Precast-concrete works and public building laboratories want to print and handle wall elements without formwork. They need a six-axis industrial robot arm on its own floor pedestal, which carries a heavy print head or gripper along curved paths. They buy by tender, so the ratings must be provable at acceptance. Standard tools must fit, and the owner's fitters must be able to change motors, leads and worn parts for many years. It works two shifts a day in a hall with cement dust and splashed water.

The arm runs from a separate control cabinet with a 400 V three-phase supply. It stands on a concrete floor, and electrical services must reach the tool. It is a middle-priced machine: price counts in the tender, but a day's standstill costs the user more than a small saving.

The maker has machining, turning, gear-cutting, sheet-metal, welding, painting and assembly shops. Foundries, forges, moulders, heat treaters, grinders, electronics firms and drive makers supply the rest.

| Need | Target or limit |
|---|---|
| Yearly volume | 1,500 |
| Payload | 120 kg, centred up to 250 mm ahead of the tool face and 250 mm off its axis |
| Reach, main upright axis to wrist centre | 2,500 mm |
| Height of wrist centre above floor | at least 3,000 mm |
| Main swing | full circle, no dead sector |
| Speed | main axes 100°/s, wrist axes 230°/s |
| Repeatability | ±0.1 mm |
| Floor area of the pedestal | within 1,400 x 1,400 mm |
| Mass with pedestal | at most 2,000 kg |
| Tool face | ISO 9409-1, 125 mm pitch circle |
| Protection | IP54, 5 to 40 °C |
| Safety | ISO 10218-1; a runaway main swing at full load, reach and speed is stopped mechanically |

**Design reasoning**

## What 120 kg at 2.5 m asks of each axis

The load weighs 120 x 9.81 = 1,177 N. I split the reach into 350 mm from the upright axis A1 to the shoulder A2, 1,155 mm of link arm and 1,000 mm of forearm. A2 stops 5° above level, where a link arm of 1,150 mm would leave the reach 4 mm short. The tool face lies 215 mm beyond the wrist centre. The load's centre is then √(465² + 250²) = 528 mm from the wrist centre.

| Axis | Holding torque needed, N m | Drive, rated / peak, N m | Motor rpm at top speed |
|---|---|---|---|
| A1 | none when level | 3,700 / 9,200 | 4,420 |
| A2 | about 6,900 stretched out, less 6,100 from the counterbalance | 4,200 / 10,500 | 4,333 |
| A3 | 1,177 x 1.53 + about 640 for the wrist = 2,440, plus the forearm's own overhang | 3,700 / 9,200 | 4,400 |
| A4 | 1,177 x 0.528 = 621, plus about 30 for the head (estimated) | 730 / 1,800 | 4,453 |
| A5 | 621, plus the same 30 | 780 / 1,900 | 4,321 |
| A6 | 1,177 x 0.25 = 294 | 410 / 1,000 | 3,834 |

The motors may run at 4,500 rpm. A1 has to accelerate about 1,740 kg m² with the load at the tool face (estimated). Its peak torque gives 9,200 / 1,740 = 5.3 rad/s², so it needs at least 0.45 s to full speed. The brakes hold easily: A3 asks 2,440 / 220 = 11 N m of a 50 N m brake.

## Four choices that shape the arm

| Question | Taken | Rejected |
|---|---|---|
| Who carries the arm's weight at A2? | Oil cylinder with gas accumulators | No balance: 6,900 N m exceeds the drive's 4,200. Coil spring: see below |
| Where do the wrist motors sit? | Behind the elbow, driving nested shafts | At the wrist: 3 x 10.5 kg there loads A2 with 31.5 x 9.81 x 2.155 = 666 N m, against about 260 behind the elbow |
| How do leads cross A1? | Through its middle, twisting from low in the pedestal to high in the column | Twisting within the arm alone: 575 mm free, 185 / 0.575 = 322° per metre |
| What limits A1? | A stop that the dog pushes along | A fixed block: a 52 mm dog and a 30 mm block at 310 mm radius take 15° from the circle |

## Balancing the shoulder

The rod eye sits 200 mm from A2. With the link arm at its lowest, the cylinder pulls on a lever of 194 mm. At 200 bar the ring between the 60 mm bore and the 40 mm rod gives 1,571 mm² x 20 = 31.4 kN, or 6,100 N m.

From upright to stretched out, the pivots move from 600 to 823 mm apart, and the pressure rises from 150 to 200 bar. A spring with that curve has a rate of (31.4 − 23.6) kN / 223 mm = 35 N/mm. It would be compressed by nearly 900 mm, and there are only 600 mm between the pivots.

## Twelve leads through a turning joint

Height alone would need a pedestal of 170 mm, since the arm reaches 2,830 mm by itself. The leads need more. With a 200 mm plinth they would have 664 mm and twist by 279° per metre. At 580 mm high, the free length between the two rubber clamps is 1,044 mm, and the twist is 177° per metre. The chosen robot cable is rated for 180.

No lead is thicker than 12 mm, so the strain at its skin is 6 x 3.23 / 1,044 = 1.9 %. The bundle is 62 mm across in a 90 mm guide tube. A hollow reducer makes this possible, so A1's motor stands 160 mm beside the axis and drives a centre gear of 104 teeth with a pinion of 24.

## Stopping a runaway swing

The trailing stop lets A1 turn ±185°. Half a degree later it meets a steel tube of 40 mm with a 2.5 mm wall. A runaway motor may pass the joint's 9.2 kN m and give its own peak, 66 x 195 = 12.9 kN m. That pushes with 12.9 kN m / 0.31 m = 42 kN, or 141 MPa in the tube, which holds. The loaded arm at full speed has ½ x 1,740 x 2.37² = 4.9 kJ with the load at the tool face, and 5.4 with its centre 250 mm ahead. The motor's rotor adds about 0.6. The tube should fold at about 110 kN over 48 mm and absorb 5.3 kJ. Over those 9° the motor's brake takes 50 N m x 195 x 0.157 = 1.5 kJ, which is needed too. The tube is then replaced. This counts on the drive being cut: at peak torque it would add 12.9 kN m x 0.157 = 2.0 kJ, more than tube and brake have in hand. A runaway may well be driven, with its brake open, so the crush tubes must take it all alone: at least (5.4 + 0.6 + 2.0) kJ / 48 mm = 167 kN in place of 110, and a margin on top, since the inertia is estimated and folding scatters. Dog, screws, base, floor anchors, arm and wrist have to be worked out for that force, and the folding tested.

## Three shafts under the elbow

The A4 tube is 50 mm outside and 36 inside. The A5 tube in it is 32 by 22, and the A6 shaft in that is 15. A3's own 28 mm shaft crosses the forearm, so the nest runs 41 mm below the elbow axis: 41 − 14 − 25 = 2 mm clear.

The A6 shaft, free over about 0.9 m, would whirl near 2,200 rpm, and it turns at 3,834. A small bearing in a rubber ring at mid-length steadies it in the A5 tube. I estimate 5,700 rpm with it, to be tested.

Two spur pairs of 50 and 75 teeth, module 2, bring in the A4 and A5 motors. Their 125 mm centres leave 5 mm between the 120 mm motors. They run at 23 m/s, so their flanks are ground after hardening. In the wrist, bevel pairs turn the corners to A5 and A6.

## Iron near the shoulder, a light-alloy forearm

The link arm is a hollow iron casting with 14 mm walls, bolted to one side of the column and the forearm. The motor leads run inside it, the tool's hose outside. Even with drive peak and counterbalance together, 16.6 kN m, its waist sees about 30 MPa. Stiffness decides, hence iron. The forearm's weight acts on both A2 and A3; iron at the same walls would weigh 2.6 times as much, so it is aluminium.

At 1,500 a year, sand casting suits these large cored shapes. It asks for draft, for stock on the seats, and for bores that the mill can reach from few sides.

| Pieces | Material | Process |
|---|---|---|
| Pedestal top, walls, feet, clamp bar | S235 | plasma-cut or sawn, welded; base seats milled afterwards |
| Base, column, link arm, wrist body; cylinder head and eyes | ductile iron | sand-cast, machined |
| Forearm, wrist head, round cap, oval cover | A356 | sand-cast, machined |
| Stop dog; trailing stop | 42CrMo4 | sand-cast; milled |
| Stop cover; crush tubes, barrel, ring nut | S355 | plasma-cut and milled; turned |
| Shafts, quills, spindles, pivot pins, piston rod, tool flange | 42CrMo4 | turned; splines hardened, seats ground |
| Gears, pinions; couplings | 16MnCr5 | hobbed; broached |
| Guide tube, neck sleeve, cartridges, idler stud, notch pins | C45 | turned, ground |
| Motor plate; bearing retainer; oil tubes | 6061 | milled; turned; sawn |
| Connector box, harness plate | DC01 | laser-cut, box frame and cover bent |
| Hose shelf and holder, pin plates, gauge holders | S235 | laser-cut, shelf bent |
| Signs; flange disc | 5052; stainless 304 | laser-cut |
| Lid gasket; resolver board | EPDM; FR4 | die-cut; etched and populated |

Bought: six servomotors with brakes and resolvers, six cycloidal reducers whose own bearings carry the next link, bevel gears, bearings, seals, accumulators, hoses and clamps.

## Building it, and getting back in

1. Weld, mill and anchor the pedestal. Join base, A1 reducer and column, and set them on it.
2. With A1 at zero and its motor off, draw the leads through and clamp them untwisted, each with 5 mm of slack.
3. Add the link arm with its counterbalance, then forearm, wrist body and head.
4. From behind, fit the A4 tube and its gear, the A5 tube and its gear, the motor plate, the A6 shaft and the wrist motors.
5. Lay the hoses. The one across A2 has 1,020 mm for a span of at most 950. Plug in through the connector box's hatch, fill with oil and zero the axes with gauge cartridges.

Every motor comes off from outside, but takes its brake along, so the arm must be propped first. The lower lead clamp is reached through the pedestal's window.

## Check against the brief

The model that follows still has the weaker crush tubes. They hold up its release, as do A5's thin buffers and the missing costing.

| Target | Verdict |
|---|---|
| 1,500 a year | not shown: the processes suit it, but shop hours have to be worked out and supply confirmed |
| 120 kg at the given centre | holding torque within rating on every axis; to be tested in motion |
| Reach 2,500 mm | met: 350 + 1,150.6 + 1,000.8 = 2,501, with A2 at its stop 5° above level |
| Height 3,000 mm | met: 3,409 |
| Full circle | met: 370° |
| Speed 100 and 230°/s | met by motor speed and gearing: slowest axes 120 and 258; to be tested under full load |
| ±0.1 mm | to be tested |
| 1,400 mm square | met: 1,224 |
| 2,000 kg | met: about 1,660, estimated |
| Tool face | met: 125 mm pitch circle, eleven M10, a 10 mm pin hole, 80 mm recess |
| IP54, 5 to 40 °C | to be tested |
| ISO 10218-1, runaway swing | missed: driven and with its brake open, the swing brings 8.0 kJ against 5.3 in the tube; the folding force is only calculated and has to be tested, and with the present tubes the drive must be cut and the brake must close in time. The standard's other clauses are still to be checked, with the control cabinet |
| Price | not costed; needed before release |
| Two shifts, many years | not shown: the lives of reducers, bearings, seals and leads have to be worked out |
| Services at the tool | open: they end at a socket on the forearm; the lead onward isn't in the model yet |
| Repair by the owner | motors and leads as above; steps for reducers and seals have to be written and tried |
| Proof at acceptance | open: a test procedure has to be written |

Trade-offs, of which I accept all but the third:

- Lead twist has under 2 % in hand. An overrun into the crush tube exceeds the cable's rating, at about 186° per metre, so the leads must then be checked.
- The harness needs the pedestal's depth, so moving the arm alone means opening the lower clamp and coiling the loop.
- A5's thin buffers stand drive torque and a slow overrun, but not one at full speed; the wrist must then be inspected. As a cracked wrist could drop the load, the manual must keep people away until the load is propped or hung from a crane. That doesn't remove the hazard: thicker buffers or a stronger wrist must be worked out before release.
- The nested wrist drive couples its axes, so the controller must correct A5 and A6 when A4 turns.

design.py (build123d, millimetres) builds the pieces and their assembly, and ends with product, the parts list, where each made piece names the folder of its shop programs. Its other words: bodies: what moves as one, the first standing still; joins: how the copies of a body hold; joints: a tree, each at 0 in the pose drawn; stops: copies that meet at the end of a range; loops: pins that close a linkage; couples: gears, screws, belts and cables; cables: drawn only; order: each copy with the way it comes from, and how far; show: about six seconds of the product at work; stands: false if it is held, hung or bolted down; mounted: what a wall, door or bench holds; yearly: how many are made in a year; spec: the ratings, loads, sizes and flows of such a product; drives: what moves each axis; tools: tool points with their payload; tolerances: datums, sizes and fits that matter, by piece. Part 1 of 5:

FILE: design.py
"""Six-axis industrial robot, 120 kg payload and 2500 mm reach, on its welded pedestal."""

import math
from functools import cache
from typing import NamedTuple

from build123d import *


X, Y, Z = Vector(1, 0, 0), Vector(0, 1, 0), Vector(0, 0, 1)
ORIGIN = (0, 0, 0)
CUT = Mode.SUBTRACT
PITCH = {3: 0.5, 4: 0.7, 5: 0.8, 6: 1, 8: 1.25, 10: 1.5, 12: 1.75, 16: 2, 20: 2.5, 24: 3}
CAP_HEAD = {3: (5.5, 2.5), 4: (7, 3), 5: (8.5, 4), 6: (10, 5), 8: (13, 6), 10: (16, 8), 12: (18, 10), 16: (24, 14)}
PRESS, FIRM, TIGHT, LEAD_IN = 0.04, 0.018, 0.011, 0.5  # interference of sleeves and seals, and of large and small hubs and pins; chamfer
SNUG, LOCATE = 0.006, 0.02  # a ball bearing's shaft is k5, its steel housing J6 and its light-alloy one N6; play of a pin or pilot that is pushed in by hand
SET_SCREW, LOCK_SCREW, DOWEL, DRIVE_DOWEL, TAPER_PLUG = (8, 20), (8, 8), (20, 60), (8, 20), (10, 8)
DOWEL_OVERSIZE = 0.015  # of an m6 pin in its reamed hole
EDGE_BREAK = 0.4  # round the plates that a hand meets
DRAFT = 1.5  # of the castings that are moulded from a pattern
GLUE_LINE, SLIP, SPIGOT = 0.025, 0.05, 0.15  # play of a bonded ring, of a ground shaft, and of a bought drive in its milled seat


def at(origin, way=Z, key=None):
    """A place whose z points that way; key is where its x (a keyway, a tooth, a plug) points."""
    return Plane(origin, x_dir=key or (Y if abs(way.X) > 0.9 else X - way * way.X), z_dir=way).location


def up(place, z):
    return place * Pos(0, 0, z)


def hub_bore(d):
    """A keyed hub is bored under size, a large one by more than a small one."""
    return d - (FIRM if d > 20 else TIGHT)


def ring(place, radius, angles):
    """Places on a bolt circle: at these angles, or so many of them, evenly."""
    angles = [(k + 0.5) * 360 / angles for k in range(angles)] if isinstance(angles, int) else angles
    return [place * Rot(0, 0, a) * Pos(radius, 0) for a in angles]


def clusters(middles, count, step):
    return [m + (k - (count - 1) / 2) * step for m in middles for k in range(count)]


def polar(radius, degrees, centre=(0, 0)):
    return centre[0] + radius * math.cos(math.radians(degrees)), centre[1] + radius * math.sin(math.radians(degrees))


def about_y(centre, y, radius, degrees, facing):
    """A place beside an axis along y, looking outward (facing 0) or along the circle (90 or -90)."""
    (x, z), (dx, dz) = polar(radius, degrees, centre), polar(1, degrees + facing)
    return at((x, y, z), Vector(dx, 0, dz), Y)


class Holes(NamedTuple):
    places: list  # their mouths, z out of the metal
    d: float
    depth: float
    tapped: bool = False
    through: bool = False
    seat: tuple = ()  # a spot face or counterbore over the mouth: diameter and height
    fine: float = 0  # pitch, if not coarse

    @property
    def pitch(self):
        return self.fine or PITCH[self.d]

    def raised(self, height):
        return [place * Pos(0, 0, height) for place in self.places]


def set_screw_holes(tip, wall):
    """The way in, and the thread, for a set screw whose tip lies at that place."""
    return Holes([up(tip, wall)], SET_SCREW[0] + 1, wall - SET_SCREW[1]), Holes([up(tip, SET_SCREW[1])], SET_SCREW[0], SET_SCREW[1] + 1, True, True)


def plug_holes(places, wall, through=True):
    """For taper plugs M10 x 1."""
    return Holes(places, TAPER_PLUG[0], wall, True, through, fine=1)


def dowel_holes(places, wall=0):
    """Reamed H7, for half a dowel or through a wall."""
    return Holes(places, DRIVE_DOWEL[0], wall or DRIVE_DOWEL[1] / 2 + 2, through=bool(wall))


class Spline(NamedTuple):
    """Involute, and centred on its flanks; the teeth have a gear's depth and a pressure angle of 25 degrees"""
    module: float
    teeth: int
    run_out: float  # length of the neck that the hob runs into

    @property
    def d(self):
        return self.module * (self.teeth + 2)

    @property
    def neck(self):
        return round(self.module * (self.teeth - 2.5) - 0.2, 1)


class Motor(NamedTuple):
    side: float
    length: float
    flange: float
    pilot: float
    circle: float
    screw: float
    bore: float
    spline: Spline
    draw_screw: tuple


class Reducer(NamedTuple):
    carrier: float
    case: float
    length: float
    flange: float
    flange_from: float
    flange_to: float
    bore: float


SHOULDER, LINK, FOREARM, DROP, HAND = (350, 675), 1155, 1000, 41, 215
ELBOW = (0, LINK)
RANGE = {"A1": (-185, 185), "A2": (-140, -5), "A3": (-120, 155), "A4": (-350, 350), "A5": (-125, 125), "A6": (-350, 350)}
POSE = {"A1": 18.5, "A2": -121, "A3": 96.5, "A4": 0, "A5": 11, "A6": -130}
ZEROED_AT = {"A1": -20, "A2": -120, "A3": 110}  # the wrist's axes are zeroed at 0

# Keys of pressed hubs: width, height, length, depth in the shaft (DIN 6885-1, and the low DIN 6885-3 in tubes). All that slides is splined
WRIST_KEY, TUBE_KEY = (5, 5, 16, 3), (8, 5, 18, 3.1)
MAIN_SPLINE, WRIST_SPLINE, A4_SPLINE, A5_SPLINE = Spline(1.25, 20, 13), Spline(0.8, 16, 10), Spline(1.25, 37, 14), Spline(0.7, 40, 12)
SPLINE_ANGLE, SPLINE_PLAY, END_FLOAT = 25, 0.08, 0.5

# Bought drives
MAIN_MOTOR = Motor(side=184, length=200, flange=16, pilot=180, circle=215, screw=12, bore=28, spline=MAIN_SPLINE, draw_screw=(8, 100))
WRIST_MOTOR = Motor(side=120, length=210, flange=12, pilot=110, circle=130, screw=8, bore=15, spline=WRIST_SPLINE, draw_screw=(5, 100))
SOCKET, SOCKET_PILOT = 42, 8  # how deep a shaft enters a motor or a reducer, and the plain mouth that centres a pinion
A1_REDUCER = Reducer(carrier=380, case=400, length=135, flange=486, flange_from=47, flange_to=127, bore=124)
A2_REDUCER = Reducer(carrier=310, case=336, length=112, flange=380, flange_from=34, flange_to=56, bore=52)
A3_REDUCER = Reducer(carrier=240, case=272, length=106, flange=320, flange_from=40, flange_to=62, bore=52)
A4_REDUCER = Reducer(carrier=180, case=200, length=90, flange=236, flange_from=52, flange_to=70, bore=60)
A5_REDUCER = Reducer(carrier=128, case=164, length=80, flange=216, flange_from=49, flange_to=69, bore=48)
A6_REDUCER = Reducer(carrier=120, case=140, length=54, flange=202, flange_from=21, flange_to=41, bore=22)
RATIO = {"A1": 45, "A2": 200, "A3": 220, "A4": 61, "A5": 67, "A6": 81}  # of the reducers alone

# Gears: module and teeth. The A4 and A5 pairs run at up to 23 m/s, and their flanks are ground to ISO 1328 grade 5
A1_PINION, A1_WHEEL = (2.5, 24), (2.5, 104)
A4_PINION, A4_WHEEL = (2, 50), (2, 75)  # A5 has the same pair
HEAD_GEAR, SMALL_MITRE, LARGE_MITRE = (2, 27), (2, 20), (2, 32)
BACKLASH = 0.12
MITRE_HUB = (46, 49, 72)  # of the large mitre gear: diameter, and from its apex to either end of its bore. A bearing seat lies in front of the bore
A1_OFFSET = A1_PINION[0] * (A1_PINION[1] + A1_WHEEL[1]) / 2
MOTOR_STEP = A4_PINION[0] * (A4_PINION[1] + A4_WHEEL[1]) / 2
GEAR_STEP = HEAD_GEAR[0] * HEAD_GEAR[1]

# Bearings and seals: bore, outside, width
B6002, B6006, B6202, B6702 = (15, 32, 9), (30, 55, 13), (15, 35, 11), (15, 21, 4)
B61909, B61910, PIVOT_BEARING = (45, 68, 12), (50, 72, 12), (40, 68, 38)
A1_SEAL, QUILL_SEAL, HEAD_SEAL = (100, 120, 12), (28, 40, 7), (50, 68, 8)
A4_SEAL, A5_SEAL, NECK_SEAL, A6_SEAL = (65, 80, 8), (40, 55, 7), (35, 50, 7), (15, 21, 4)

# Zeroing: a gauge's pin, pushed in by a dial gauge, drops into a notch on the next link. Reach from its seat to the notch
SHORT_GAUGE, LONG_GAUGE, GAUGE_THREAD, NOTCH, NOTCH_PIN = 15, 58, 12, 1.5, (8 + FIRM, 24)
# Gauges screw down on milled faces, and notch pins are pressed in to a height over their link's reducer seat
GAUGE_LIFT, GAUGE_SEAT = 3, (30, 4)  # the pin's clearance at rest, and the gauge's spot face
GAUGE_HOLDER, GAUGE_HOLDER_SCREWS = (36, 13, 8), [Pos(-36, y) for y in (-6.5, 6.5)]  # from gauge to screws, half width, thickness


def notch_hole(top, proud, through=False):
    """For a notch pin whose top lies at that place."""
    return Holes([up(top, -proud)], round(NOTCH_PIN[0]), NOTCH_PIN[1] - proud + (not through), through=through)


# Pedestal
PEDESTAL_H, TOP_SIDE, TOP_T, BOX_SIDE, WALL_T, FOOT_T = 580, 1100, 50, 1000, 20, 40
PEDESTAL_CHAMFER = 1  # on the cut edges of top, walls and feet
QUARTERS = [Rot(0, 0, 90 * k) for k in range(4)]
BASE_BOLTS = [(sx * a, sy * b) for sx in (1, -1) for sy in (1, -1) for a, b in ((375, 290), (290, 375))]
FOOT_OUTLINE = [(305, 305), (612, 305), (612, 530), (530, 612), (305, 612)]
SIGN, SIGN_Z, SIGN_T, SIGN_PITCH = (410, 310), 458, 3, (348, 220)
PLAQUE, PLAQUE_AT = (550, 270), (15, 303)
PAD, PAD_DEPTH = (180, 425), 1  # the base's four seats are milled level after welding
BASE_DOWELS = [Pos(s * 332, -s * 332) for s in (1, -1)]
TOP_BOLT_HOLES = Holes([at((x, y, TOP_T - PAD_DEPTH)) for x, y in BASE_BOLTS], 24, TOP_T - PAD_DEPTH, True, True)
TOP_LIFT_HOLES = Holes([turn * at((455, 455, TOP_T - 3)) for turn in QUARTERS], 24, TOP_T - 3, True, True, (50, 3))
TOP_LIFT_SEATS = TOP_LIFT_HOLES.raised(TOP_LIFT_HOLES.seat[1])
TOP_SIGN_HOLES = Holes([at((s * SIGN_PITCH[0] / 2, -TOP_SIDE / 2, SIGN_Z + SIGN_PITCH[1] / 2 - PEDESTAL_H + TOP_T), -Y) for s in (1, -1)], 6, 16, True)
SIGN_POSTS = [at((s * SIGN_PITCH[0] / 2, -TOP_SIDE / 2, SIGN_Z - SIGN_PITCH[1] / 2 - 18), -Y) for s in (1, -1)]
FOOT_ANCHOR_HOLES = Holes([at((x, y, FOOT_T)) for x, y in ((570, 390), (390, 570))], 22, FOOT_T, through=True)
FOOT_JACK_HOLE = Holes([at((538, 538, FOOT_T))], 20, FOOT_T, True, True)

# Base. Rows: z, then x and y of the side's corner, x and y of the window face's corner, x of the front, corner radius
BASE_FOOT, BASE_SEAT, BASE_CEILING = 30, 225, 192
BASE_QUARTER = [(392, 0, 600), (368, 195, 40), (415, 250, 30), (415, 318, 30), (318, 415, 30)]
BASE_ROWS = [(26, 218, 402, 352, 188, 386, 24), (166, 98, 360, 226, 158, 268, 24), (180, 86, 348, 214, 153, 256, 24),
             (189, 78, 318, 205, 146, 247, 24), (206, 62, 232, 186, 122, 228, 24)]
BASE_ROOM = [(-5, 212, 390, 342, 182, 372, 20), (26, 198, 384, 326, 178, 360, 20), (166, 80, 342, 202, 150, 244, 20), (190, 52, 218, 165, 108, 202, 20)]
FORK_SLOT = (178, 338, 92, 160)  # y from and to, z from and to
TOWER_X, TOWER_HALF, TOWER_TOP, STOP_COVER_T, DOG_WAY = -365, 180, 295, 20, 325
DOG_T, DOG_ANGLES = 22, (330, 350, 10)
CRUSH_TUBE, CRUSH_TUBE_X, CRUSH_STROKE = (40, 2.5, 70), -333, 48  # diameter, wall and length
STOP_FLOOR, STOP_TRAVEL, STOP_PLAY = 235, 71, 0.3
STOP_BLOCK, STOP_RUNNER = (-355, -270, 30), (-320, -270, 100)  # x from and to, and length along the slot
RAIL_DEPTH, RAIL_CORNER = 12, 8.5  # the runner's groove in the cover
SLOT_HALF, RAIL_HALF = STOP_TRAVEL + STOP_BLOCK[2] / 2 + CRUSH_TUBE[2], STOP_TRAVEL + CRUSH_STROKE + STOP_RUNNER[2] / 2 + 3
BASE_CRUSH_HOLES = Holes([at((CRUSH_TUBE_X, s * TOWER_HALF, BASE_SEAT + A1_REDUCER.flange_from - DOG_T / 2), Y * s) for s in (1, -1)], 10, TOWER_HALF - SLOT_HALF, True, True)
BASE_BOLT_HOLES = Holes([at((x, y, BASE_FOOT - 1)) for x, y in BASE_BOLTS], 25, BASE_FOOT - 1, False, True, (48, 3))
A1_CARRIER_CIRCLE = (160, 16)
BASE_CARRIER_HOLES = Holes(ring(at((0, 0, BASE_CEILING), -Z), *A1_CARRIER_CIRCLE), 17.5, BASE_SEAT - BASE_CEILING, False, True, (28, 4))
BASE_COVER_HOLES = Holes([at((-335, s * (SLOT_HALF + TOWER_HALF) / 2, TOWER_TOP)) for s in (-1, 1)], 10, 18, True)
BASE_COVER_DOWELS = dowel_holes([place * Pos(-16, 0) for place in BASE_COVER_HOLES.places])  # the cover ties the slot's ends, and carries the A1 notch
BASE_BOX_HOLES = Holes([at((TOWER_X, y, z), -X) for y in (-140, 140) for z in (70, STOP_FLOOR - 20)], 8, 16, True)
BASE_EARTH_HOLE = Holes([at((TOWER_X, -130, 125), -X)], 8, 22, True, True)
A1_OIL_WAY, A2_OIL_WAYS = (125, [0]), (138, (90, 270))  # where the carriers are open to their pin rings
BASE_OIL_HOLE = Holes(ring(at((0, 0, BASE_CEILING), -Z), *A1_OIL_WAY), 16, BASE_SEAT - BASE_CEILING, True, True, (28, 4), 1.5)

# Connector box: depth at its foot and at its top, its heights, sheet thicknesses
BOX_DEPTH, BOX_Z, FRAME_T, COVER_T = (205, 90), (25, 308), 3, 2
BOX_SLOPE = math.degrees(math.atan2(BOX_DEPTH[0] - BOX_DEPTH[1], BOX_Z[1] - BOX_Z[0]))
BOX_PANEL = about_y((TOWER_X - sum(BOX_DEPTH) / 2, sum(BOX_Z) / 2), 0, 0, 180 - BOX_SLOPE, 0)
BOX_WINDOW = (180, 110, 110)  # width, height, z of its middle
BOX_SIDE_HOLES = Holes([at((TOWER_X - 26, s * TOWER_HALF, z), Y * s) for s in (1, -1) for z in (60, 270)], 6.4, FRAME_T, through=True)  # for clinch nuts
MOTOR_SOCKET, DATA_SOCKET, TOOL_SOCKET = (Pos(x, 55) for x in (0, -120, 98))  # on the panel
COVER_EARTH = BOX_PANEL.inverse() * at((-540, -TOWER_HALF - COVER_T, 50), -Y)
# The cover stays on the frame. Through the hatch over its sockets a hand plugs the leads into their backs and into the board
HATCH_AT, HATCH, LID, GASKET_T = Pos(0, -60), (300, 132, 10), (340, 168, 8), 1.5
LID_SCREWS, LID_HOLE = [Pos(x, y) for x in (-160, 0, 160) for y in (-75, 75)], 5.5
SOCKET_SCREWS = [Pos(x, y) for x in (-65, 65) for y in (-17.5, 17.5)]
# Where each lead passes the grommet in the window: y, z and diameter
ENTRIES = {"A3 power": (-24, 76, 12), "A4 power": (-8, 76, 12), "A5 power": (-24, 92, 12), "A6 power": (-8, 92, 12), "A2 power": (8, 76, 12), "A1 power": (58, 114, 12),
           "tool 1": (58, 92, 12), "tool 2": (74, 92, 12), "earth": (-50, 106, 6), "arm": (-34, 106, 12), "A1": (44, 132, 7), "A2": (24, 76, 7)}
BOARD, BOARD_HOLES, STANDOFF = (160, 90, 1.6), [(x, y) for x in (-74, 0, 74) for y in (-39, 39)], 12
BOARD_SEAT, BOARD_SOCKETS = at((TOWER_X, 0, 235), -X, -Y), {"A1": (-56, -35), "A2": (-18, -35), "arm": (24, -35), "data": (58, 35)}

# Column. Outlines: x, z and corner radius
COLUMN_Z, CEILING_Z, DECK_Z = BASE_SEAT + A1_REDUCER.flange_to, 395, 420
CHEEK_R, CHEEK_Y, TAIL_Y, A2_SEAT_Y, A2_MOTOR_Y = 230, (-56, 74), (-90, 50), -52, -25
TAIL_FLOOR_Y = TAIL_Y[0] + 25  # the inner face of the tail's wall
CHEEK_CHIN = [(110, 372), (235, 372), (340, 412)]
PIVOT, BALANCER_Y = (-446, 606), -210
TAIL = [(-225, 372, 0), (150, 372, 0), (150, 815, 20), (35, 728, 150), (-130, 684, 500), (-330, 668, 500), (-530, 688, 70), (-505, 545, 70), (-400, 480, 200)]
TAIL_LUGS, TAIL_PAD = [(-411, 487), (-345, 446)], (-471, -419, 685)  # on its lower edge; over the pivot: x from and to, and top
TAIL_ROOM = [(-250, 420, 12), (100, 420, 12), (100, 660, 100), (134, 780, 12), (40, 706, 150), (-130, 662, 300),
             (-330, 646, 400), (-502, 662, 45), (-485, 558, 45), (-388, 500, 150)]
CHIN_ROOM = [(122, 420, 12), (292, 420, 12), (330, 450, 11), (195, 490, 200), (122, 630, 11)]
A2_SEAT, A2_MOTOR_SEAT = at((SHOULDER[0], A2_SEAT_Y, SHOULDER[1]), -Y), at((SHOULDER[0], A2_MOTOR_Y, SHOULDER[1]), Y, -X)
A1_MOTOR_SEAT = at((0, A1_OFFSET, DECK_Z), Z, -X)
PIVOT_SEAT = at((PIVOT[0], BALANCER_Y + PIVOT_BEARING[2] / 2, PIVOT[1]), -Y)
A1_CASE_CIRCLE, A2_CARRIER_CIRCLE, SCALLOPS = (223, 18), (138, 12), 18
A2_LAND, A2_LAND_D = up(A2_SEAT, 3), A2_REDUCER.case + 12  # the cheek is faced here, 2 clear of the reducer's turning case
COLUMN_CASE_HOLES = Holes(ring(at((0, 0, COLUMN_Z), -Z), *A1_CASE_CIRCLE), 16, 24, True)
COLUMN_CARRIER_HOLES = Holes(ring(A2_MOTOR_SEAT, *A2_CARRIER_CIRCLE), 17.5, A2_MOTOR_Y - A2_SEAT_Y, through=True)
COLUMN_A1_HOLES = Holes(ring(A1_MOTOR_SEAT, MAIN_MOTOR.circle / 2, 4), 12, 18, True)
COLUMN_A2_HOLES = Holes(ring(A2_MOTOR_SEAT, MAIN_MOTOR.circle / 2, 4), 12, A2_MOTOR_Y - A2_SEAT_Y, True, True)
COLUMN_OIL_HOLES = Holes([at((x, 105, DECK_Z - 4)) for x in (-135, 135)], 16, DECK_Z - 4 - CEILING_Z, True, True, (28, 5), 1.5)
COLUMN_A2_OIL_HOLES = Holes(ring(A2_MOTOR_SEAT, *A2_OIL_WAYS), 16, A2_MOTOR_Y - A2_SEAT_Y, True, True, fine=1.5)
# The link arm's two buffers meet the column's lugs one degree past either end of A2
BUFFER, A2_BUFFER_R, A2_BUFFERS = (48, 36), 262, ((-122, 88, 1), (-87, -4, -1))  # y, angle, and the way that each faces
COLUMN_STOPS = [up(about_y(SHOULDER, y, A2_BUFFER_R, angle - end - 90 + s, 90 * s), BUFFER[1]) for (y, angle, s), end in zip(A2_BUFFERS, RANGE["A2"])]
COLUMN_SHELF_HOLES = Holes([at((x, TAIL_Y[0], 465), -Y) for x in (-310, -260)], 10, 18, True)
PIN_FLAT, PIN_FLAT_AT = PIVOT_BEARING[0] / 2 - 1.5, (114, 29)  # the set screws bear on sunk flats: from the pin's axis, and from its outer end
COLUMN_LOCK = set_screw_holes(at((PIVOT[0], BALANCER_Y - PIVOT_BEARING[2] / 2 + PIN_FLAT_AT[0], PIVOT[1] - PIN_FLAT), -Z), 48.5)
A1_GAUGE = Holes([Rot(0, 0, 140) * at((268, 0, 387))], GAUGE_THREAD, 28, True, True, GAUGE_SEAT)
A2_GAUGE = Holes(ring(at((SHOULDER[0], -40, SHOULDER[1]), Y), 248, [-48]), GAUGE_THREAD, 10, True, True, GAUGE_SEAT)
A1_NOTCH = Rot(0, 0, -ZEROED_AT["A1"]) * up(A1_GAUGE.places[0], -LONG_GAUGE)
SHELF_Z, SHELF_T = 395, 10
SHELF = [(-335, -102, 0), (-335, -250, 30), (-400, -290, 15), (-400, -445, 15), (-300, -445, 15), (-120, -375, 15), (-120, -255, 15), (-235, -225, 30), (-235, -102, 0)]

# Counterbalance, along x from its rear pivot
ROD_EYE, BARREL, BORE, ROD, BARREL_THREAD = (-200, 0), (66, 336, 70), 60, 40, 24
ROD_PLAY, GUIDE_BAND = 0.3, (1.5, 10)  # rod and piston run clear of the metal, on bands of this thickness and width
BARREL_SCREW, LAND = 68, (69.6, 16)  # M68 x 2; bore and length of the head's sealing land
PISTON, ROD_LENGTH, EYE_SHANK = 28, 444, 85
OVERRUN = (BORE + 1, 8)  # bore and depth: the piston's nose has room in the head while the A2 buffer gives
MANIFOLD, GLAND_END, ACCUMULATOR_Z = (322, 366, 135), 400, 103
PORT_X = (MANIFOLD[0] + MANIFOLD[1]) / 2
PIN_LENGTH, PLATE_T = 140, 6
PIN_HOLES = Holes([at((x, 0, 0), -Z) for x in (-10, 10)], 8, 16, True)
GLAND_PORTS = Holes([at((MANIFOLD[0], 0, s * ACCUMULATOR_Z), -X) for s in (1, -1)], 18, 16, True, False, (44, 3), 1.5)
GLAND_PLUG_HOLES = Holes([at((PORT_X, 0, s * MANIFOLD[2]), Z * s) for s in (1, -1)], 16, 13, True, False, (23, 3), 1.5)
GLAND_GAUGE_HOLE = Holes([at((PORT_X, 25, 66), Y)], 12, 13, True, False, (20, 3), 1.5)
GLAND_VALVE_HOLE = GLAND_GAUGE_HOLE._replace(places=[at((PORT_X, -25, -66), -Y)])
GLAND_PASSAGES = [Holes(GLAND_PLUG_HOLES.places, 10, 112), Holes(GLAND_GAUGE_HOLE.places + GLAND_VALVE_HOLE.places, 5, 24)]
ROD_EYE_HOLE = Holes([at((-EYE_SHANK, 0, 0), -X)], 24, 35, True, fine=2)
# The head is screwed home on the barrel with thread locker. The eye is screwed home, turned back until it is square to the manifold, and locked by a ring nut
BARREL_NUT, REAR_THREAD = (88, 12), 40  # outside and thickness; length of the barrel's thread under eye and nut
BARREL_NUT_HOLES = Holes([turn * at((BARREL_NUT[0] / 2, 0, BARREL_NUT[1] / 2), X) for turn in QUARTERS], 6, 5)  # for a pin spanner
ROD_EYE_LOCK = Holes([at((18 - EYE_SHANK, ROD_EYE_HOLE.d / 2 + 9, 0), Y)], LOCK_SCREW[0], 11, True, True)

# Link arm. Rows: z, x at the back and the front, y of the outer face, the crease and the inner face, how far both faces are set in
LINK_ROWS = [(-125, -262, 166, -325, -225, -132, 22, 45), (-40, -264, 203, -330, -245, -132, 22, 48), (30, -258, 213, -338, -260, -132, 24, 50),
             (130, -198, 203, -360, -274, -138, 28, 48), (260, -162, 178, -392, -290, -163, 30, 45), (400, -148, 152, -410, -298, -175, 30, 45),
             (550, -134, 134, -414, -300, -176, 30, 45), (690, -127, 127, -408, -298, -174, 30, 45), (820, -128, 128, -392, -292, -176, 30, 45),
             (930, -137, 137, -370, -281, -180, 28, 42), (1045, -151, 151, -336, -263, -186, 24, 34), (1155, -162, 162, -302, -243, -188, 22, 22),
             (1220, -148, 148, -282, -233, -188, 22, 20), (1270, -114, 114, -266, -226, -188, 24, 20), (1300, -72, 72, -252, -220, -188, 22, 16),
             (1313, -34, 34, -240, -214, -188, 12, 10)]
LINK_WALL = 14
LINK_POCKETS = [(-320, [(-195, 62, 12), (-125, 40, 12), (-50, 90, 8), (-50, 170), (-160, 170)]), (-262, [(-142, 72, 12), (-50, 90, 8), (-50, 170), (-135, 170)]),
                (-268, [(100, 92, 8), (174, 64, 8), (152, 170), (100, 170)]), (-330, [(100, 100, 8), (170, 88, 8), (160, 170), (100, 170)]),
                *[(-300, [(s * 55, 950), (s * 100, 950), (s * 124, 1082, 8), (s * 62, 1018, 20)]) for s in (1, -1)]]  # the core's ends: y and outline
SCOOP = {-204: [(-150, -260, 0), (-135, 10, 60), (-40, 62, 120), (110, 62, 80), (164, 0, 80), (166, -100, 40), (150, -260, 0)],
         -268: [(-152, -260, 0), (-138, 10, 60), (-40, 70, 120), (110, 72, 80), (200, 44, 80), (320, -50, 40), (320, -260, 0)],
         -400: [(-156, -260, 0), (-143, 10, 60), (-40, 86, 120), (110, 96, 80), (215, 84, 80), (350, 40, 40), (350, -260, 0)]}
HUB_Y = A2_SEAT_Y - A2_REDUCER.flange_to
HUB = [(0, HUB_Y), (190, HUB_Y), (188, -178, 16), (152, -180), (148, -208, 12), (0, -212)]
HUB_NIB, HUB_NIB_Y = [(130, -50), (166, -70, 20), (184, -148, 10), (170, -162, 8), (80, -115)], (-186, -158)  # the front edge runs out in it
HUB_ROOM = [(0, HUB_Y + 10), (165, HUB_Y + 10), (165, -166), (134, -166), (128, -190, 10), (0, -192)]
A3_SEAT_Y, HEAD_RIM_Y, POCKET_Y, FORK_GAP, PIN_Y = -200, -184, -228, 48, -285
A2_CASE_CIRCLE, A3_CARRIER_CIRCLE = (179, 24), (100, 18)
CLAMP_PAD_Y, CLAMP_Z = -396, (222, 900)
LINK_CASE_HOLES = Holes(ring(at((0, HUB_Y, 0), Y), *A2_CASE_CIRCLE), 10, 22, True)
LINK_CARRIER_HOLES = Holes(ring(at((0, POCKET_Y + 1, LINK), -Y), *A3_CARRIER_CIRCLE), 13.5, A3_SEAT_Y - POCKET_Y - 1, False, True, (22, 3))
LINK_SPARE_HOLES = Holes([at((x, -418, z), -Y) for x in (-58, 58) for z in (485, 625)], 8, 9, True)
LINK_LUG_HOLE = Holes([about_y(ELBOW, -222, 182, 47, 0)], 12, 14, True)
A2_NOTCH = Rot(0, -90 - ZEROED_AT["A2"], 0) * Pos(-SHOULDER[0], 0, -SHOULDER[1]) * up(A2_GAUGE.places[0], -SHORT_GAUGE)
LINK_NOTCH_HOLE = notch_hole(A2_NOTCH, 6)
A3_GAUGE = Holes([at((-33, -129, LINK - 230), -Z, Y)], GAUGE_THREAD, 14, True)  # in the lug that meets the forearm's buffers
A3_GAUGE_STEP, A3_GAUGE_CORNER = [(A3_GAUGE.places[0] * Pos(*p)).position for p in ((-14, -19, 20), (18, 19, 0))], 6  # milled for its seat: two opposite corners
A3_GAUGE_WAY = Holes(A3_GAUGE.places, 10.2, 45, through=True)
A3_NOTCH = Rot(0, 90 - ZEROED_AT["A3"], 0) * Pos(0, 0, -LINK) * up(A3_GAUGE.places[0], -LONG_GAUGE)
LINK_BUFFER_HOLES = Holes([about_y(ORIGIN, y, A2_BUFFER_R, angle, 90 * s) for y, angle, s in A2_BUFFERS], 10, 20, True)
RIM = [(180, -111), (200, -111, 20), (234, -100, 8), (236, -61, 8), (289, -61, 12), (289, -114, 16), (180, -142)]  # radius and y
RIM_EDGE = [(0, 0), polar(296, -12), (*polar(290, 12), 120), (*polar(222, 50), 150), polar(170, 80)]
LINK_LOCK = set_screw_holes(at((ROD_EYE[0] - PIN_FLAT, PIN_Y + PIN_FLAT_AT[1], ROD_EYE[1]), -X), 42.5)
PIN_SEAT = at((ROD_EYE[0], PIN_Y, ROD_EYE[1]), -Y)
PIN_BOSS = (54, 8)  # round the end of the pin on the fork's inner leg: diameter and floor
HARNESS_MOUTH = (-65, 115, -332, -214, 35)  # x and y from and to, corner radius
HARNESS_SEAT, HARNESS_WAY = Pos(0, HARNESS_MOUTH[3], 66) * Rot(172, 0, 0), (-5, 74)
LINK_HARNESS_HOLES = Holes([HARNESS_SEAT * Pos(x, 13) for x in (-35, 45)], 8, 16, True)
# The arm hose is held where it enters the link arm and where it leaves, by a gland and a grommet with bell mouths
HOSE_GLAND, GLAND_SCREWS = (70, 76, 14), [Pos(x, 0) for x in (-45, 45)]  # neck, flange and its thickness
HOSE_EXIT, HOSE_EXIT_D, HOSE_GROMMET = at((0, -285, 930), Vector(0, -0.26, 1).normalized()), 96, (46, 100)  # the grommet's ends along the exit
LINK_GROMMET_HOLE, GROMMET_BOSS = Holes([at((0, -366, 974), -Y)], 6.6, 23, through=True), 18  # the boss is spot-faced for the head
LINK_EARTH_HOLE = LINK_HARNESS_HOLES._replace(places=[HARNESS_SEAT * Pos(-5, 13)])

# Hoses and their clamps: hose, ring, height of the middle, half the screw spacing
TOOL_CLAMP, ARM_CLAMP, CLAMP_WIDTH = (82, 116, 62, 53), (60, 90, 47, 42), 38
LINK_CLAMPS = [at((0, CLAMP_PAD_Y, z), -Y) for z in CLAMP_Z]
SHELF_CLAMPS = [Pos(-350, -368, SHELF_Z) * Rot(0, 0, 70), Pos(-165, -318, SHELF_Z) * Rot(0, 0, 85)]
HOLDER_Z, HOLDER_T, HOLDER_PAD = 130, 10, (255, 395, -32, 44, 15)
HOLDER_CORE = (268, 382, -19, 31, 10)  # the pad is cored out from inside
HOLDER_CLAMPS = [Pos(368, -84, HOLDER_Z + HOLDER_T) * Rot(0, 0, -25), Pos(250, -50, HOLDER_Z + HOLDER_T) * Rot(0, 0, -25)]
HOLDER = [(205, -63, 10), (415, -135, 10), (440, -85, 10), (370, 55, 10), (250, 55, 10), (205, -10, 10)]


def clamp_holes(places, clamps, depth, through):
    return Holes([place * Pos(s * clamp[3], 0) for place, clamp in zip(places, clamps) for s in (1, -1)], 8, depth, True, through)


LINK_CLAMP_HOLES = clamp_holes(LINK_CLAMPS, [TOOL_CLAMP] * 2, 14, False)
SHELF_CLAMP_HOLES = clamp_holes(SHELF_CLAMPS, [TOOL_CLAMP, ARM_CLAMP], SHELF_T, True)
HOLDER_CLAMP_HOLES = clamp_holes(HOLDER_CLAMPS, [TOOL_CLAMP, ARM_CLAMP], HOLDER_T, True)

# The leads twist along A1, loose between two clamped cable stars: one on a bar low in the pedestal, one high in the column's tail
LOWER_STAR, UPPER_STAR = Pos(0, 0, 100), Pos(0, TAIL_FLOOR_Y + TOOL_CLAMP[2], 585)
STAR_T, STAR_SQUEEZE, STAR_PITCH, STAR_BEND = 20, 1, 14, 56  # the last is the radius of the bundle's bend beyond either star
STAR_ROWS = [["earth", "arm", "A1", "A1 power"], ["A5 power", "A6 power", "tool 1", "tool 2"], ["A3 power", "A4 power", "A2 power", "A2"]]
STAR_WAYS = {lead: ((i - 1) * STAR_PITCH, (k - 1.5) * STAR_PITCH) for i, row in enumerate(STAR_ROWS) for k, lead in enumerate(row)}
LOWER_CLAMP, UPPER_CLAMP = (star * at((0, -TOOL_CLAMP[2], 0), Y) for star in (LOWER_STAR, UPPER_STAR))
CLAMP_BAR = (BOX_SIDE - 2 * WALL_T, 40, 10)  # length, width and thickness
BAR_CLAMP_HOLES = clamp_holes([Pos()], [TOOL_CLAMP], CLAMP_BAR[2], True)
COLUMN_CLAMP_HOLES = clamp_holes([UPPER_CLAMP], [TOOL_CLAMP], 14, False)

# Forearm. Rows: x, y from and to, z from and to, corner radius above and below
REAR_X, NOSE_X, SEAM_X, MOTOR_PLATE_T = -180, 680, 546, 15
FOREARM_ROWS = [(-184, -95, 95, -236, 154, 45, 45), (-125, -95, 95, -235, 160, 48, 62), (0, -93, 94, -202, 166, 60, 80), (130, -92, 94, -180, 150, 62, 76),
                (200, -94, 97, -170, 130, 58, 78), (290, -98, 106, -163, 113, 54, 90), (380, -106, 114, -161, 102, 64, 106),
                (480, -116, 119, -161, 90, 90, 116), (SEAM_X, -120, 120, -161, 79, 119, 119)]
# Behind the bulkhead lies the vented gear case of A4 and A5. Its 0.35 l of oil reach the level plug, and the A4 pinion's lowest teeth fling it over the rest
FOREARM_WALL, BULKHEAD = 13, (-104, -84)
SUMP_D, SUMP_PAD, SUMP_Z = A4_PINION[0] * (A4_PINION[1] + 2) + 12, (-178, -120, -32, 32, 8), -238  # the floor is cored 6 clear of that pinion, over a pad
A3_SEAT, A3_MOTOR_SEAT = at((0, A3_SEAT_Y, 0), Y), at((0, 85, 0), Y, -Z)
BOSS_Y, A3_FLOOR_Y = A3_SEAT_Y + A3_REDUCER.flange_to, A3_SEAT_Y + A3_REDUCER.length + 2
A3_CASE_CIRCLE, A4_CASE_CIRCLE = (148, clusters(range(20, 360, 60), 4, 11)), (109, clusters(range(45, 360, 90), 5, 9.5))
WRIST_MOTOR_Z = {"A4": -DROP - MOTOR_STEP, "A5": -DROP + MOTOR_STEP, "A6": -DROP}
PLATE_SCREWS = [(s * y, -DROP + t * z) for s in (1, -1) for t in (1, -1) for y, z in ((79, 64), (72, 172))]
FOREARM_CASE_HOLES = Holes([p * Pos(0, 0, A3_REDUCER.flange_to) * Rot(180, 0, 0) for p in ring(A3_SEAT, *A3_CASE_CIRCLE)], 10, 26, True)
FOREARM_NOSE_HOLES = Holes(ring(at((NOSE_X, 0, -DROP), X), *A4_CASE_CIRCLE), 10, 25, True)
FOREARM_REAR_HOLES = Holes([at((REAR_X, y, z), -X) for y, z in PLATE_SCREWS], 8, 18, True)
PLATE_DOWELS = [(s * 82, -DROP + s * 118) for s in (1, -1)]
FOREARM_DOWELS = dowel_holes([at((REAR_X, y, z), -X) for y, z in PLATE_DOWELS])
FOREARM_FILLER, FOREARM_DRAIN = plug_holes([at((-160, 0, 172))], 30), plug_holes([at((-160, 0, SUMP_Z), -Z)], 15)
FOREARM_EYE_HOLE, FOREARM_SPARE_HOLE = Holes([at((0, 0, 182))], 12, 18, True), Holes([at((76, -82, -156), -Y)], 6, 8, True)
FOREARM_NOTCH_HOLE = notch_hole(A3_NOTCH, 10)
FOREARM_MOTOR_HOLES = Holes(ring(A3_MOTOR_SEAT, MAIN_MOTOR.circle / 2, 4), 12, 23, True, True)
FOREARM_BUFFER_HOLES = Holes([about_y(ORIGIN, -134, 212, -10, -90), about_y(ORIGIN, -134, 212, 28, 90)], 10, 20, True)
FOREARM_PAD_HOLES = Holes([at((x, y, HOLDER_Z)) for x, y in ((275, 30), (350, 30), (300, -10), (375, -20))], 8, 18, True)
FOREARM_OIL_HOLES = Holes([at((x, 94, z), Y) for x, z in ((110, 0), (0, -110))], 16, 14, True, fine=1.5)
FOREARM_OIL_WAYS = Holes([at((p.position.X, A3_FLOOR_Y, p.position.Z), -Y) for p in FOREARM_OIL_HOLES.places], 12.2, 14, through=True)
FOREARM_OIL_ENDS, OIL_TUBE = FOREARM_OIL_WAYS._replace(places=FOREARM_OIL_HOLES.places, depth=32), (9, 12, 162)  # a tube joins each plug to the A3 reducer
FOREARM_PROPS = [at((-140, 94.5, z), Y) for z in (96, -161)]  # spot faces, where two props for the mill were cast on
BULKHEAD_SEAT, RETAINER, RETAINER_SPIGOT = at((BULKHEAD[0], 0, -DROP), -X), (63, 108, 14), 2
RETAINER_CIRCLE = (47, 6)
FOREARM_RETAINER_HOLES = Holes(ring(BULKHEAD_SEAT, *RETAINER_CIRCLE), 6, 13, True)
# The casting is screwed to the mill through these, and they are plugged afterwards
BULKHEAD_HOLES = plug_holes([at((BULKHEAD[0], y, -DROP + z), -X) for y, z in ((-48, -52), (48, -52), (0, 75))], BULKHEAD[1] - BULKHEAD[0])
MOTOR_PLATE_SEAT = at((REAR_X, 0, -DROP), -X, Z)
PLATE_FIXING_HOLES = Holes([at((z + DROP, y, MOTOR_PLATE_T)) for y, z in PLATE_SCREWS], 9, MOTOR_PLATE_T, through=True)
PLATE_DOWEL_HOLES = dowel_holes([at((z + DROP, y, MOTOR_PLATE_T)) for y, z in PLATE_DOWELS], MOTOR_PLATE_T)
PLATE_LEVEL_HOLE = plug_holes([at((-186 + DROP, -72, MOTOR_PLATE_T))], MOTOR_PLATE_T)
PLATE_MOTOR_HOLES = Holes([p for z in WRIST_MOTOR_Z.values() for p in ring(at((z + DROP, 0, MOTOR_PLATE_T)), WRIST_MOTOR.circle / 2, 4)], 8, MOTOR_PLATE_T, True, True)


class Shaft(NamedTuple):
    steps: list  # diameter and length of each, from z = 0
    keys: list  # z of each key's middle
    bore: float = 0
    key: tuple = WRIST_KEY
    splines: tuple = (None, None)  # on the first and the last step
    cones: list = []  # that lead a seal's lip onto its track: the step, its near or far end (0 or 1), depth and length

    @property
    def length(self):
        return sum(length for _, length in self.steps)

    def diameter(self, z):
        return next(d for k, (d, _) in enumerate(self.steps) if z <= sum(length for _, length in self.steps[:k + 1]))

    def splined_ends(self):
        """Each spline, and the z of its free end."""
        ends = (0, self.steps[0][1], 1), (self.length, self.length - self.steps[-1][1], -1)
        return [(spline, end, shoulder - s * spline.run_out, shoulder) for spline, (end, shoulder, s) in zip(self.splines, ends) if spline]


# Shafts, and the x at which the nested ones start in the forearm or the wrist. Splines and seal tracks are induction-hardened to 56 HRC
A1_SHANK = Shaft([(MAIN_SPLINE.d, SOCKET - SOCKET_PILOT), (28 - LOCATE, SOCKET_PILOT), (36, 32)], [], splines=(MAIN_SPLINE, None))
A2_QUILL = Shaft([(MAIN_SPLINE.d, SOCKET + 1), (28 - SLIP, A2_MOTOR_Y - A2_SEAT_Y - 2), (MAIN_SPLINE.d, SOCKET + 1)], [],
                 splines=(MAIN_SPLINE,) * 2, cones=[(1, 0, 1.5, 4)])
A3_QUILL = A2_QUILL._replace(steps=[A2_QUILL.steps[0], (28 - SLIP, 177), A2_QUILL.steps[2]])
MOTOR_QUILL = Shaft([(WRIST_SPLINE.d, SOCKET - SOCKET_PILOT), (15 - LOCATE, SOCKET_PILOT), (22, 18), (15 + SNUG, 30)], [75], splines=(WRIST_SPLINE, None))
A4_TUBE, A4_TUBE_X = Shaft([(45 + SNUG, 38), (50, 728), (A4_SPLINE.d, 43)], [15], 36, TUBE_KEY, (None, A4_SPLINE)), -128
A5_TUBE, A5_TUBE_X = Shaft([(30 + SNUG, 57), (32, 797), (A5_SPLINE.d, 35)], [21], 22, TUBE_KEY, (None, A5_SPLINE)), -189
# A ball bearing at mid-length steadies the A6 shaft in the A5 tube: together they whirl at about 5700 rpm, and the shaft turns at 3830 at most
STEADY_SLEEVE = (B6702[1] + GLUE_LINE, A5_TUBE.bore + 0.25, B6702[2])  # a rubber ring round that bearing takes up the scatter of the drawn bore, and damps
A6_SHAFT = Shaft([(WRIST_SPLINE.d, SOCKET + 2), (15, 456), (15 - SLIP, 428 - END_FLOAT), (WRIST_SPLINE.d, 33)], [], splines=(WRIST_SPLINE,) * 2)
# The spindles' bearing seats are m5. The A6 spindle runs in a 6202 in the large mitre gear: 25,000 hours under the 450 N of rated torque, at full speed
A5_SPINDLE = Shaft([(A5_SPLINE.d, 30), (30 + TIGHT, 13), (35 - SLIP, 121), (30 + TIGHT, 36.5)], [189], 19, TUBE_KEY, (A5_SPLINE, None), [(2, 1, 1, 2.5)])
A6_SPINDLE = Shaft([(WRIST_SPLINE.d, 25), (15 + TIGHT, 9), (18, 193), (15 + TIGHT, 34)], [250], splines=(WRIST_SPLINE, None), cones=[(1, 0, 1, 2)])
A5_SPINDLE_X, A6_SPINDLE_X = -250, -276
CROSS_SHAFT, CROSS_Y = Shaft([(15 + SNUG, 32), (18, 36), (15 + SNUG, 30)], [11, 87]), 15
# Wheels and head gears go on when no anvil reaches their shafts. A puller in a thread at the shaft's end draws each on, so that no bearing feels it
A4_PULLER, A5_PULLER = (37, 1, 6), (24, 2, 9)  # thread, pitch and length, for 7 and 16 kN
CROSS_PULLER = Holes([Pos(0, 0, CROSS_SHAFT.length)], 6, 12, True)  # for 9 kN
PINION_X, WHEEL_X, GEAR_WIDTH = -177, -156, 18
OUTER_COUPLING, INNER_COUPLING = (A5_SPLINE, 34, 102, -322), (WRIST_SPLINE, 22, 47, -298)  # spline, outside, length, x
CARTRIDGE, NECK_SLEEVE = (50, 38, 92), (70, 177)  # diameter, y from and to; diameter, length

# Wrist body, about the wrist centre. Rows as for the forearm
ROOT_X, ROOT_T, ROOT_R, ROOT_LAND, BARREL_R, BODY_Y = -250, 20, 104, 143, 62, (-48, 60)
NECK_ROWS = [(-234, -66, 66, -66, 66, 65, 65), (-205, -58, 58, -58, 58, 54, 54), (-125, -47, 50, -49, 49, 38, 38), (-20, -45, 52, -48, 48, 30, 30)]
A4_SEAT, A5_SEAT = at((ROOT_X, 0, 0), -X), at((0, BODY_Y[0], 0), -Y)
A4_CARRIER_CIRCLE = (80, clusters((0, 180), 7, 12) + clusters((90, 270), 5, 12))
A5_CARRIER_CIRCLE, A5_CASE_CIRCLE, CAP_CIRCLE = (51, range(-140, 141, 28)), (95, 12), (93, range(0, 360, 90))
BODY_ROOT_HOLES = Holes(ring(at((ROOT_X + ROOT_T - 1, 0, 0), X), *A4_CARRIER_CIRCLE), 9, ROOT_T - 1, through=True)
BODY_CARRIER_HOLES = Holes(ring(A5_SEAT, *A5_CARRIER_CIRCLE), 8, 14, True)
BODY_LOCK = set_screw_holes(at((0, 47, -CARTRIDGE[0] / 2), -Z), 37)
BODY_SPARE_HOLE = Holes([at((-186, -66, -6), -Y)], 6, 12, True)
A5_DOWEL_CIRCLE, A6_DOWEL_CIRCLE = (A5_CARRIER_CIRCLE[0], (-98, -42, 42, 98)), (35, (0, 120, 240))  # for spring pins, which alone bear the peak torque
BODY_DOWELS = dowel_holes(ring(A5_SEAT, *A5_DOWEL_CIRCLE))
BODY_OIL_HOLES = plug_holes([at((0, 8, s * BARREL_R), Z * s) for s in (1, -1)], 28)
A4_NOTCH, A5_NOTCH = at((ROOT_X + 4, ROOT_R, 0), Y), at((-100, 67, 0), Y)
BODY_NOTCH_HOLE = notch_hole(A5_NOTCH, 9)

# Head, cap, cover and tool flange
NEAR_LEG, FAR_LEG, HEAD_R = (BODY_Y[0] - A5_REDUCER.flange_from, -52), (63, CARTRIDGE[2]), A5_REDUCER.flange / 2

FLANGE_D, FLANGE_T, FLANGE_RECESS, FLANGE_SPIGOT = 160, 16, (80, 10), (90, 13)
HEAD_FACE, NOSE_FLATS = HAND - FLANGE_T - A6_REDUCER.flange_to, 174
A6_SEAT = at((HAND - FLANGE_T, 0, 0), -X)
A6_CASE_CIRCLE, A6_CARRIER_CIRCLE = (92, clusters(range(45, 360, 90), 4, 10)), (29, 6)
BRIDGE_ROWS = [(70, -70, 76, -9, 9, 6, 6), (100, -82, 84, -48, 48, 20, 20), (130, -86, 86, -82, 82, 44, 44), (146, -86, 86, -86, 86, 52, 52)]
OVAL, OVAL_T, CAP_T = (84, 98, 58), 32, 43  # radius at A5, x and radius of the far end
OVAL_SCREWS = [(x, s * z) for x, z in ((-58, 44), (5, 72), (72, 55), (132, 34)) for s in (1, -1)]
HEAD_CASE_HOLES = Holes(ring(at((0, NEAR_LEG[0], 0), -Y), *A5_CASE_CIRCLE), 8, 22, True)
HEAD_NOSE_HOLES = Holes(ring(at((HEAD_FACE, 0, 0), X), *A6_CASE_CIRCLE), 8, 17, True)
HEAD_COVER_HOLES = Holes([at((x, FAR_LEG[1], z), Y) for x, z in OVAL_SCREWS], 6, 14, True)
HEAD_LOCK = set_screw_holes(at((2 * GEAR_STEP, 77, -CARTRIDGE[0] / 2), -Z), 34)
# The bridge shares its oil with the A6 reducer
HEAD_FILLER, HEAD_DRAIN = Holes([at((122, -94, 12), -Y)], 12, 14, True, fine=1.5), plug_holes([at((142, 0, NOSE_FLATS / 2))], 10, False)
HEAD_OIL_WAYS = [Holes(HEAD_FILLER.places, 8, 80, through=True), Holes(HEAD_DRAIN.places, 8, 22)]
# Two buffers, sunk into the slopes of the bridge, meet the neck one degree past either end of A5
A5_BUFFER, A5_BUFFER_ROOM, NECK_STOP = (40, 10), 50, (-105, 49)  # the last is x and z on the neck
HEAD_BUFFER_HOLES = Holes([Rot(0, -end - s, 0) * at((NECK_STOP[0], 0, -s * (NECK_STOP[1] + A5_BUFFER[1])), Z * s) for s, end in zip((-1, 1), RANGE["A5"])], 8, 14, True)
HEAD_SPARE_HOLE = Holes([at((119, -91, 42), -Y)], 6, 10, True)
A5_GAUGE, A6_NOTCH = Holes([up(A5_NOTCH, SHORT_GAUGE)], GAUGE_THREAD, 8, True, True, GAUGE_SEAT), at((HAND - FLANGE_T + 3, FLANGE_D / 2, 0), Y)
CAP_SCREW_HOLES = Holes(ring(at((0, 0, 20)), *CAP_CIRCLE), 9, 20, False, True, (22, 25))
CAP_OIL_HOLES = Holes([at((x, y, CAP_T - 6)) for x, y in ((-23, 45), (25, -62))], 16, 12, True, True, (23, 7), 1.5)
CAP_ROWS, CAP_SLOT_CUTTER = (-47, 133), 20
CAP_RIM_HOLES = Holes([Rot(0, 0, a) * at((HEAD_R, 0, 10), X) for a in clusters(CAP_ROWS, 4, 12)], 6, 6)
CAP_SLOTS = ring(Pos(0, 0, 10), HEAD_R + CAP_SLOT_CUTTER / 2 - 6, clusters(CAP_ROWS, 2, 68))  # each row of holes ends in two short slots
OVAL_OIL_HOLES = plug_holes([at((x, y, OVAL_T)) for x, y in ((-36, 22), (129, 0))], 8)
OVAL_HOLES = Holes([at((x, -z, OVAL_T - 8)) for x, z in OVAL_SCREWS], 6.6, OVAL_T - 8, False, True, (13, 9))
FLANGE_PLACES = ring(at((0, 0, FLANGE_T)), 62.5, range(0, 360, 30))  # ISO 9409-1-125-11-M10
FLANGE_TOOL_HOLES, FLANGE_PIN_HOLE = Holes(FLANGE_PLACES[1:], 10, FLANGE_T, True, True), Holes(FLANGE_PLACES[:1], 10, FLANGE_T, through=True)
FLANGE_DOWELS = dowel_holes(ring(at((0, 0, FLANGE_T - FLANGE_RECESS[1])), *A6_DOWEL_CIRCLE), FLANGE_T - FLANGE_RECESS[1] + FLANGE_SPIGOT[1])
FLANGE_SCALLOPS, SCALLOP_D = ring(Pos(0, 0, FLANGE_T), FLANGE_RECESS[0] / 2 - 2, 3), 16  # in the recess's wall; the disc is prised out there
FLANGE_SCREW_HOLES = Holes(ring(at((0, 0, -5)), *A6_CARRIER_CIRCLE), 11, 8, False, True, (18, 11))

# Where each link stands
ON_BASE = Pos(0, 0, PEDESTAL_H - PAD_DEPTH)
ON_COLUMN = ON_BASE * Rot(0, 0, -POSE["A1"])
LEAN = POSE["A2"] + 90
ON_LINK = ON_COLUMN * Pos(SHOULDER[0], 0, SHOULDER[1]) * Rot(0, LEAN, 0)
ON_FOREARM = ON_LINK * Pos(0, 0, LINK) * Rot(0, POSE["A3"] - 90, 0)
ON_SHAFTS = ON_FOREARM * Pos(0, 0, -DROP)
ON_WRIST = ON_SHAFTS * Pos(FOREARM, 0, 0) * Rot(POSE["A4"], 0, 0)
ON_HEAD = ON_WRIST * Rot(0, POSE["A5"], 0)
ON_FLANGE = ON_HEAD * Rot(POSE["A6"], 0, 0)
EYE_AT = polar(-ROD_EYE[0], 180 - LEAN, SHOULDER)
SPAN = math.dist(EYE_AT, PIVOT)
ON_BARREL = ON_COLUMN * Pos(PIVOT[0], BALANCER_Y, PIVOT[1]) * Rot(0, -math.degrees(math.atan2(EYE_AT[1] - PIVOT[1], EYE_AT[0] - PIVOT[0])), 0)
PISTON_X = SPAN - EYE_SHANK - ROD_LENGTH
ALONG_X, ALONG_Y = at(ORIGIN, X), at(ORIGIN, Y)


# Features that the pieces share

def outline(corners):
    """A sketch through corners (x, y) or (x, y, radius)."""
    points, turns = [Vector(*corner[:2]) for corner in corners], []
    for k, (here, corner) in enumerate(zip(points, corners)):
        back, ahead = (points[k - 1] - here).normalized(), (points[(k + 1) % len(points)] - here).normalized()
        radius, half = sum(corner[2:]), math.radians(back.get_angle(ahead)) / 2
        reach, rise = radius / math.tan(half), radius / math.sin(half) - radius
        turns.append([here + back * reach, here + (back + ahead).normalized() * rise, here + ahead * reach] if radius else [here])
    edges = []
    for turn, following in zip(turns, turns[1:] + turns[:1]):
        edges += [Edge.make_three_point_arc(*turn)] if len(turn) > 1 else []
        edges.append(Edge.make_line(turn[-1], following[0]))
    sketch = Face(Wire(edges))
    return sketch if sketch.normal_at().Z > 0 else -sketch


def oblong(u0, u1, v0, v1, above=0, below=None):
    below = above if below is None else below
    return outline([(u0, v0, below), (u1, v0, below), (u1, v1, above), (u0, v1, above)])


def clipped(u0, u1, v0, v1, c):
    return outline([(u0 + c, v0), (u1 - c, v0), (u1, v0 + c), (u1, v1 - c), (u1 - c, v1), (u0 + c, v1), (u0, v1 - c), (u0, v0 + c)])


def egg(radius, reach, tip):
    """Two circles on the x axis and their tangents."""
    a = math.degrees(math.acos((radius - tip) / reach))
    with BuildSketch() as sketch:
        with BuildLine():
            ThreePointArc(polar(radius, a), (-radius, 0), polar(radius, -a))
            Line(polar(radius, -a), polar(tip, -a, (reach, 0)))
            ThreePointArc(polar(tip, -a, (reach, 0)), (reach + tip, 0), polar(tip, a, (reach, 0)))
            Line(polar(tip, a, (reach, 0)), polar(radius, a))
        make_face()
    return sketch.face()


def side(y):
    return Plane.XZ.offset(-y)


def slab(sketch, way, start, end, mode=Mode.ADD, rounds=(0, 0), draft=0):
    """Extrudes a sketch in (y, z), (x, z) or (x, y) along X, Y or Z, with a radius round either end."""
    plane = Plane.YZ.offset(start) if way == X else side(start) if way == Y else Plane.XY.offset(start)
    with BuildPart() as block:
        extrude(plane * sketch, end - start, dir=way, taper=draft)
        for k, radius in zip((0, -1), rounds):
            if radius:
                fillet(block.faces().sort_by(Axis(ORIGIN, way))[k].edges(), radius)
    add(block.part, mode=mode)


def turned(corners, place=Pos(), mode=Mode.ADD):
    """Revolves corners (r, z) about the z of that place."""
    add(place * Solid.revolve(Plane.XZ * outline(corners), 360, Axis.Z), mode=mode)


def rod(d, start, end, place=Pos(), mode=Mode.ADD):
    places = place if isinstance(place, list) else [place]
    add([p * Solid.make_cylinder(d / 2, abs(end - start), Plane.XY.offset(min(start, end))) for p in places], mode=mode)


def sleeve(bore, d, start, end):
    return [(bore / 2, start), (d / 2, start), (d / 2, end), (bore / 2, end)]


def seat(d, depth, place):
    """Bores a seat with a lead-in, down from the face at that place."""
    turned([(0, -depth), (d / 2, -depth), (d / 2, -LEAD_IN), (d / 2 + LEAD_IN, 0), (0, 0)], place, CUT)


def break_outline(plate):
    """Chamfers the outer edges of a flat piece, on both sides."""
    chamfer([edge for k in (0, -1) for edge in plate.faces().sort_by(Axis.Z)[k].outer_wire().edges()], EDGE_BREAK)


def break_rim(sheet, thickness):
    """Chamfers the cut edges of a bent piece, on both sides."""
    rim = [edge for face in sheet.faces() if 2 * face.area < thickness * face.outer_wire().length for edge in face.edges()]
    chamfer([edge for edge in rim if rim.count(edge) == 1], EDGE_BREAK)


def drill(*sets):
    cutters = []
    for holes in sets:
        r, depth = holes.d / 2, holes.depth
        mouth = [(0, holes.seat[1]), (holes.seat[0] / 2, holes.seat[1]), (holes.seat[0] / 2, 0), (r, 0)] if holes.seat else [(0, 0.5), (r, 0.5)]
        if holes.through:
            floor = [(r, -depth - 0.5), (0, -depth - 0.5)]
        elif holes.tapped:
            core, deep = round(holes.d - holes.pitch + 0.01, 1) / 2, depth + 2 * holes.pitch
            floor = [(r, -depth), (core, -depth), (core, -deep), (0, -deep - 0.6 * core)]
        else:
            floor = [(r, -depth), (0, -depth - 0.6 * r)]
        cutter = Solid.revolve(Plane.XZ * outline(mouth + floor), 360, Axis.Z)
        cutters += [place * cutter for place in holes.places]
    add(cutters, mode=CUT, clean=False)


def even(rows, count):
    """Rows at even steps, on curves that pass through the given ones and never overshoot them."""
    steps = [math.hypot(b[0] - a[0], max(abs(v - u) for u, v in zip(a[1:5], b[1:5]))) for a, b in zip(rows, rows[1:])]
    rates = [[(v - u) / h for u, v in zip(a, b)] for a, b, h in zip(rows, rows[1:], steps)]
    slopes = [rates[0], *([2 * p * q / (p + q) if p * q > 0 else 0 for p, q in zip(a, b)] for a, b in zip(rates, rates[1:])), rates[-1]]
    out = []
    for i in range(count):
        s, k = i * sum(steps) / (count - 1), 0
        while k < len(steps) - 1 and s > steps[k]:
            s, k = s - steps[k], k + 1
        t, h = s / steps[k], steps[k]
        out.append([(1 + 2 * t) * (1 - t) ** 2 * a + t * (1 - t) ** 2 * h * p + t * t * (3 - 2 * t) * b + t * t * (t - 1) * h * q
                    for a, b, p, q in zip(rows[k], rows[k + 1], slopes[k], slopes[k + 1])])
    return out


def lofted(sections, ruled=False):
    return Solid.make_loft([section.outer_wire() for section in sections], ruled)


def limb(rows, count, wall=0):
    """A body along x through rows of rounded sections; with wall, the room inside it."""
    return lofted([Plane.YZ.offset(x) * oblong(y0 + wall, y1 - wall, z0 + wall, z1 - wall, above - wall, below - wall)
                   for x, y0, y1, z0, z1, above, below in even(rows, count)])


def flank(module, teeth, radius, backlash, angle=20):
    """Half the angle that an involute tooth spans at that radius."""
    pitch = module * teeth / 2
    roll = [math.acos(min(1, pitch * math.cos(math.radians(angle)) / r)) for r in (pitch, radius)]
    return math.degrees((math.pi * module / 2 - backlash) / 2 / pitch + math.tan(roll[0]) - roll[0] - math.tan(roll[1]) + roll[1])


def tooth_flanks(module, teeth, backlash, angle, heights):
    radii = [module * (teeth / 2 + h) for h in heights]
    return [[polar(r, k * 360 / teeth + s * flank(module, teeth, r, backlash, angle)) for r in radii[::-s]] for k in range(teeth) for s in (-1, 1)]
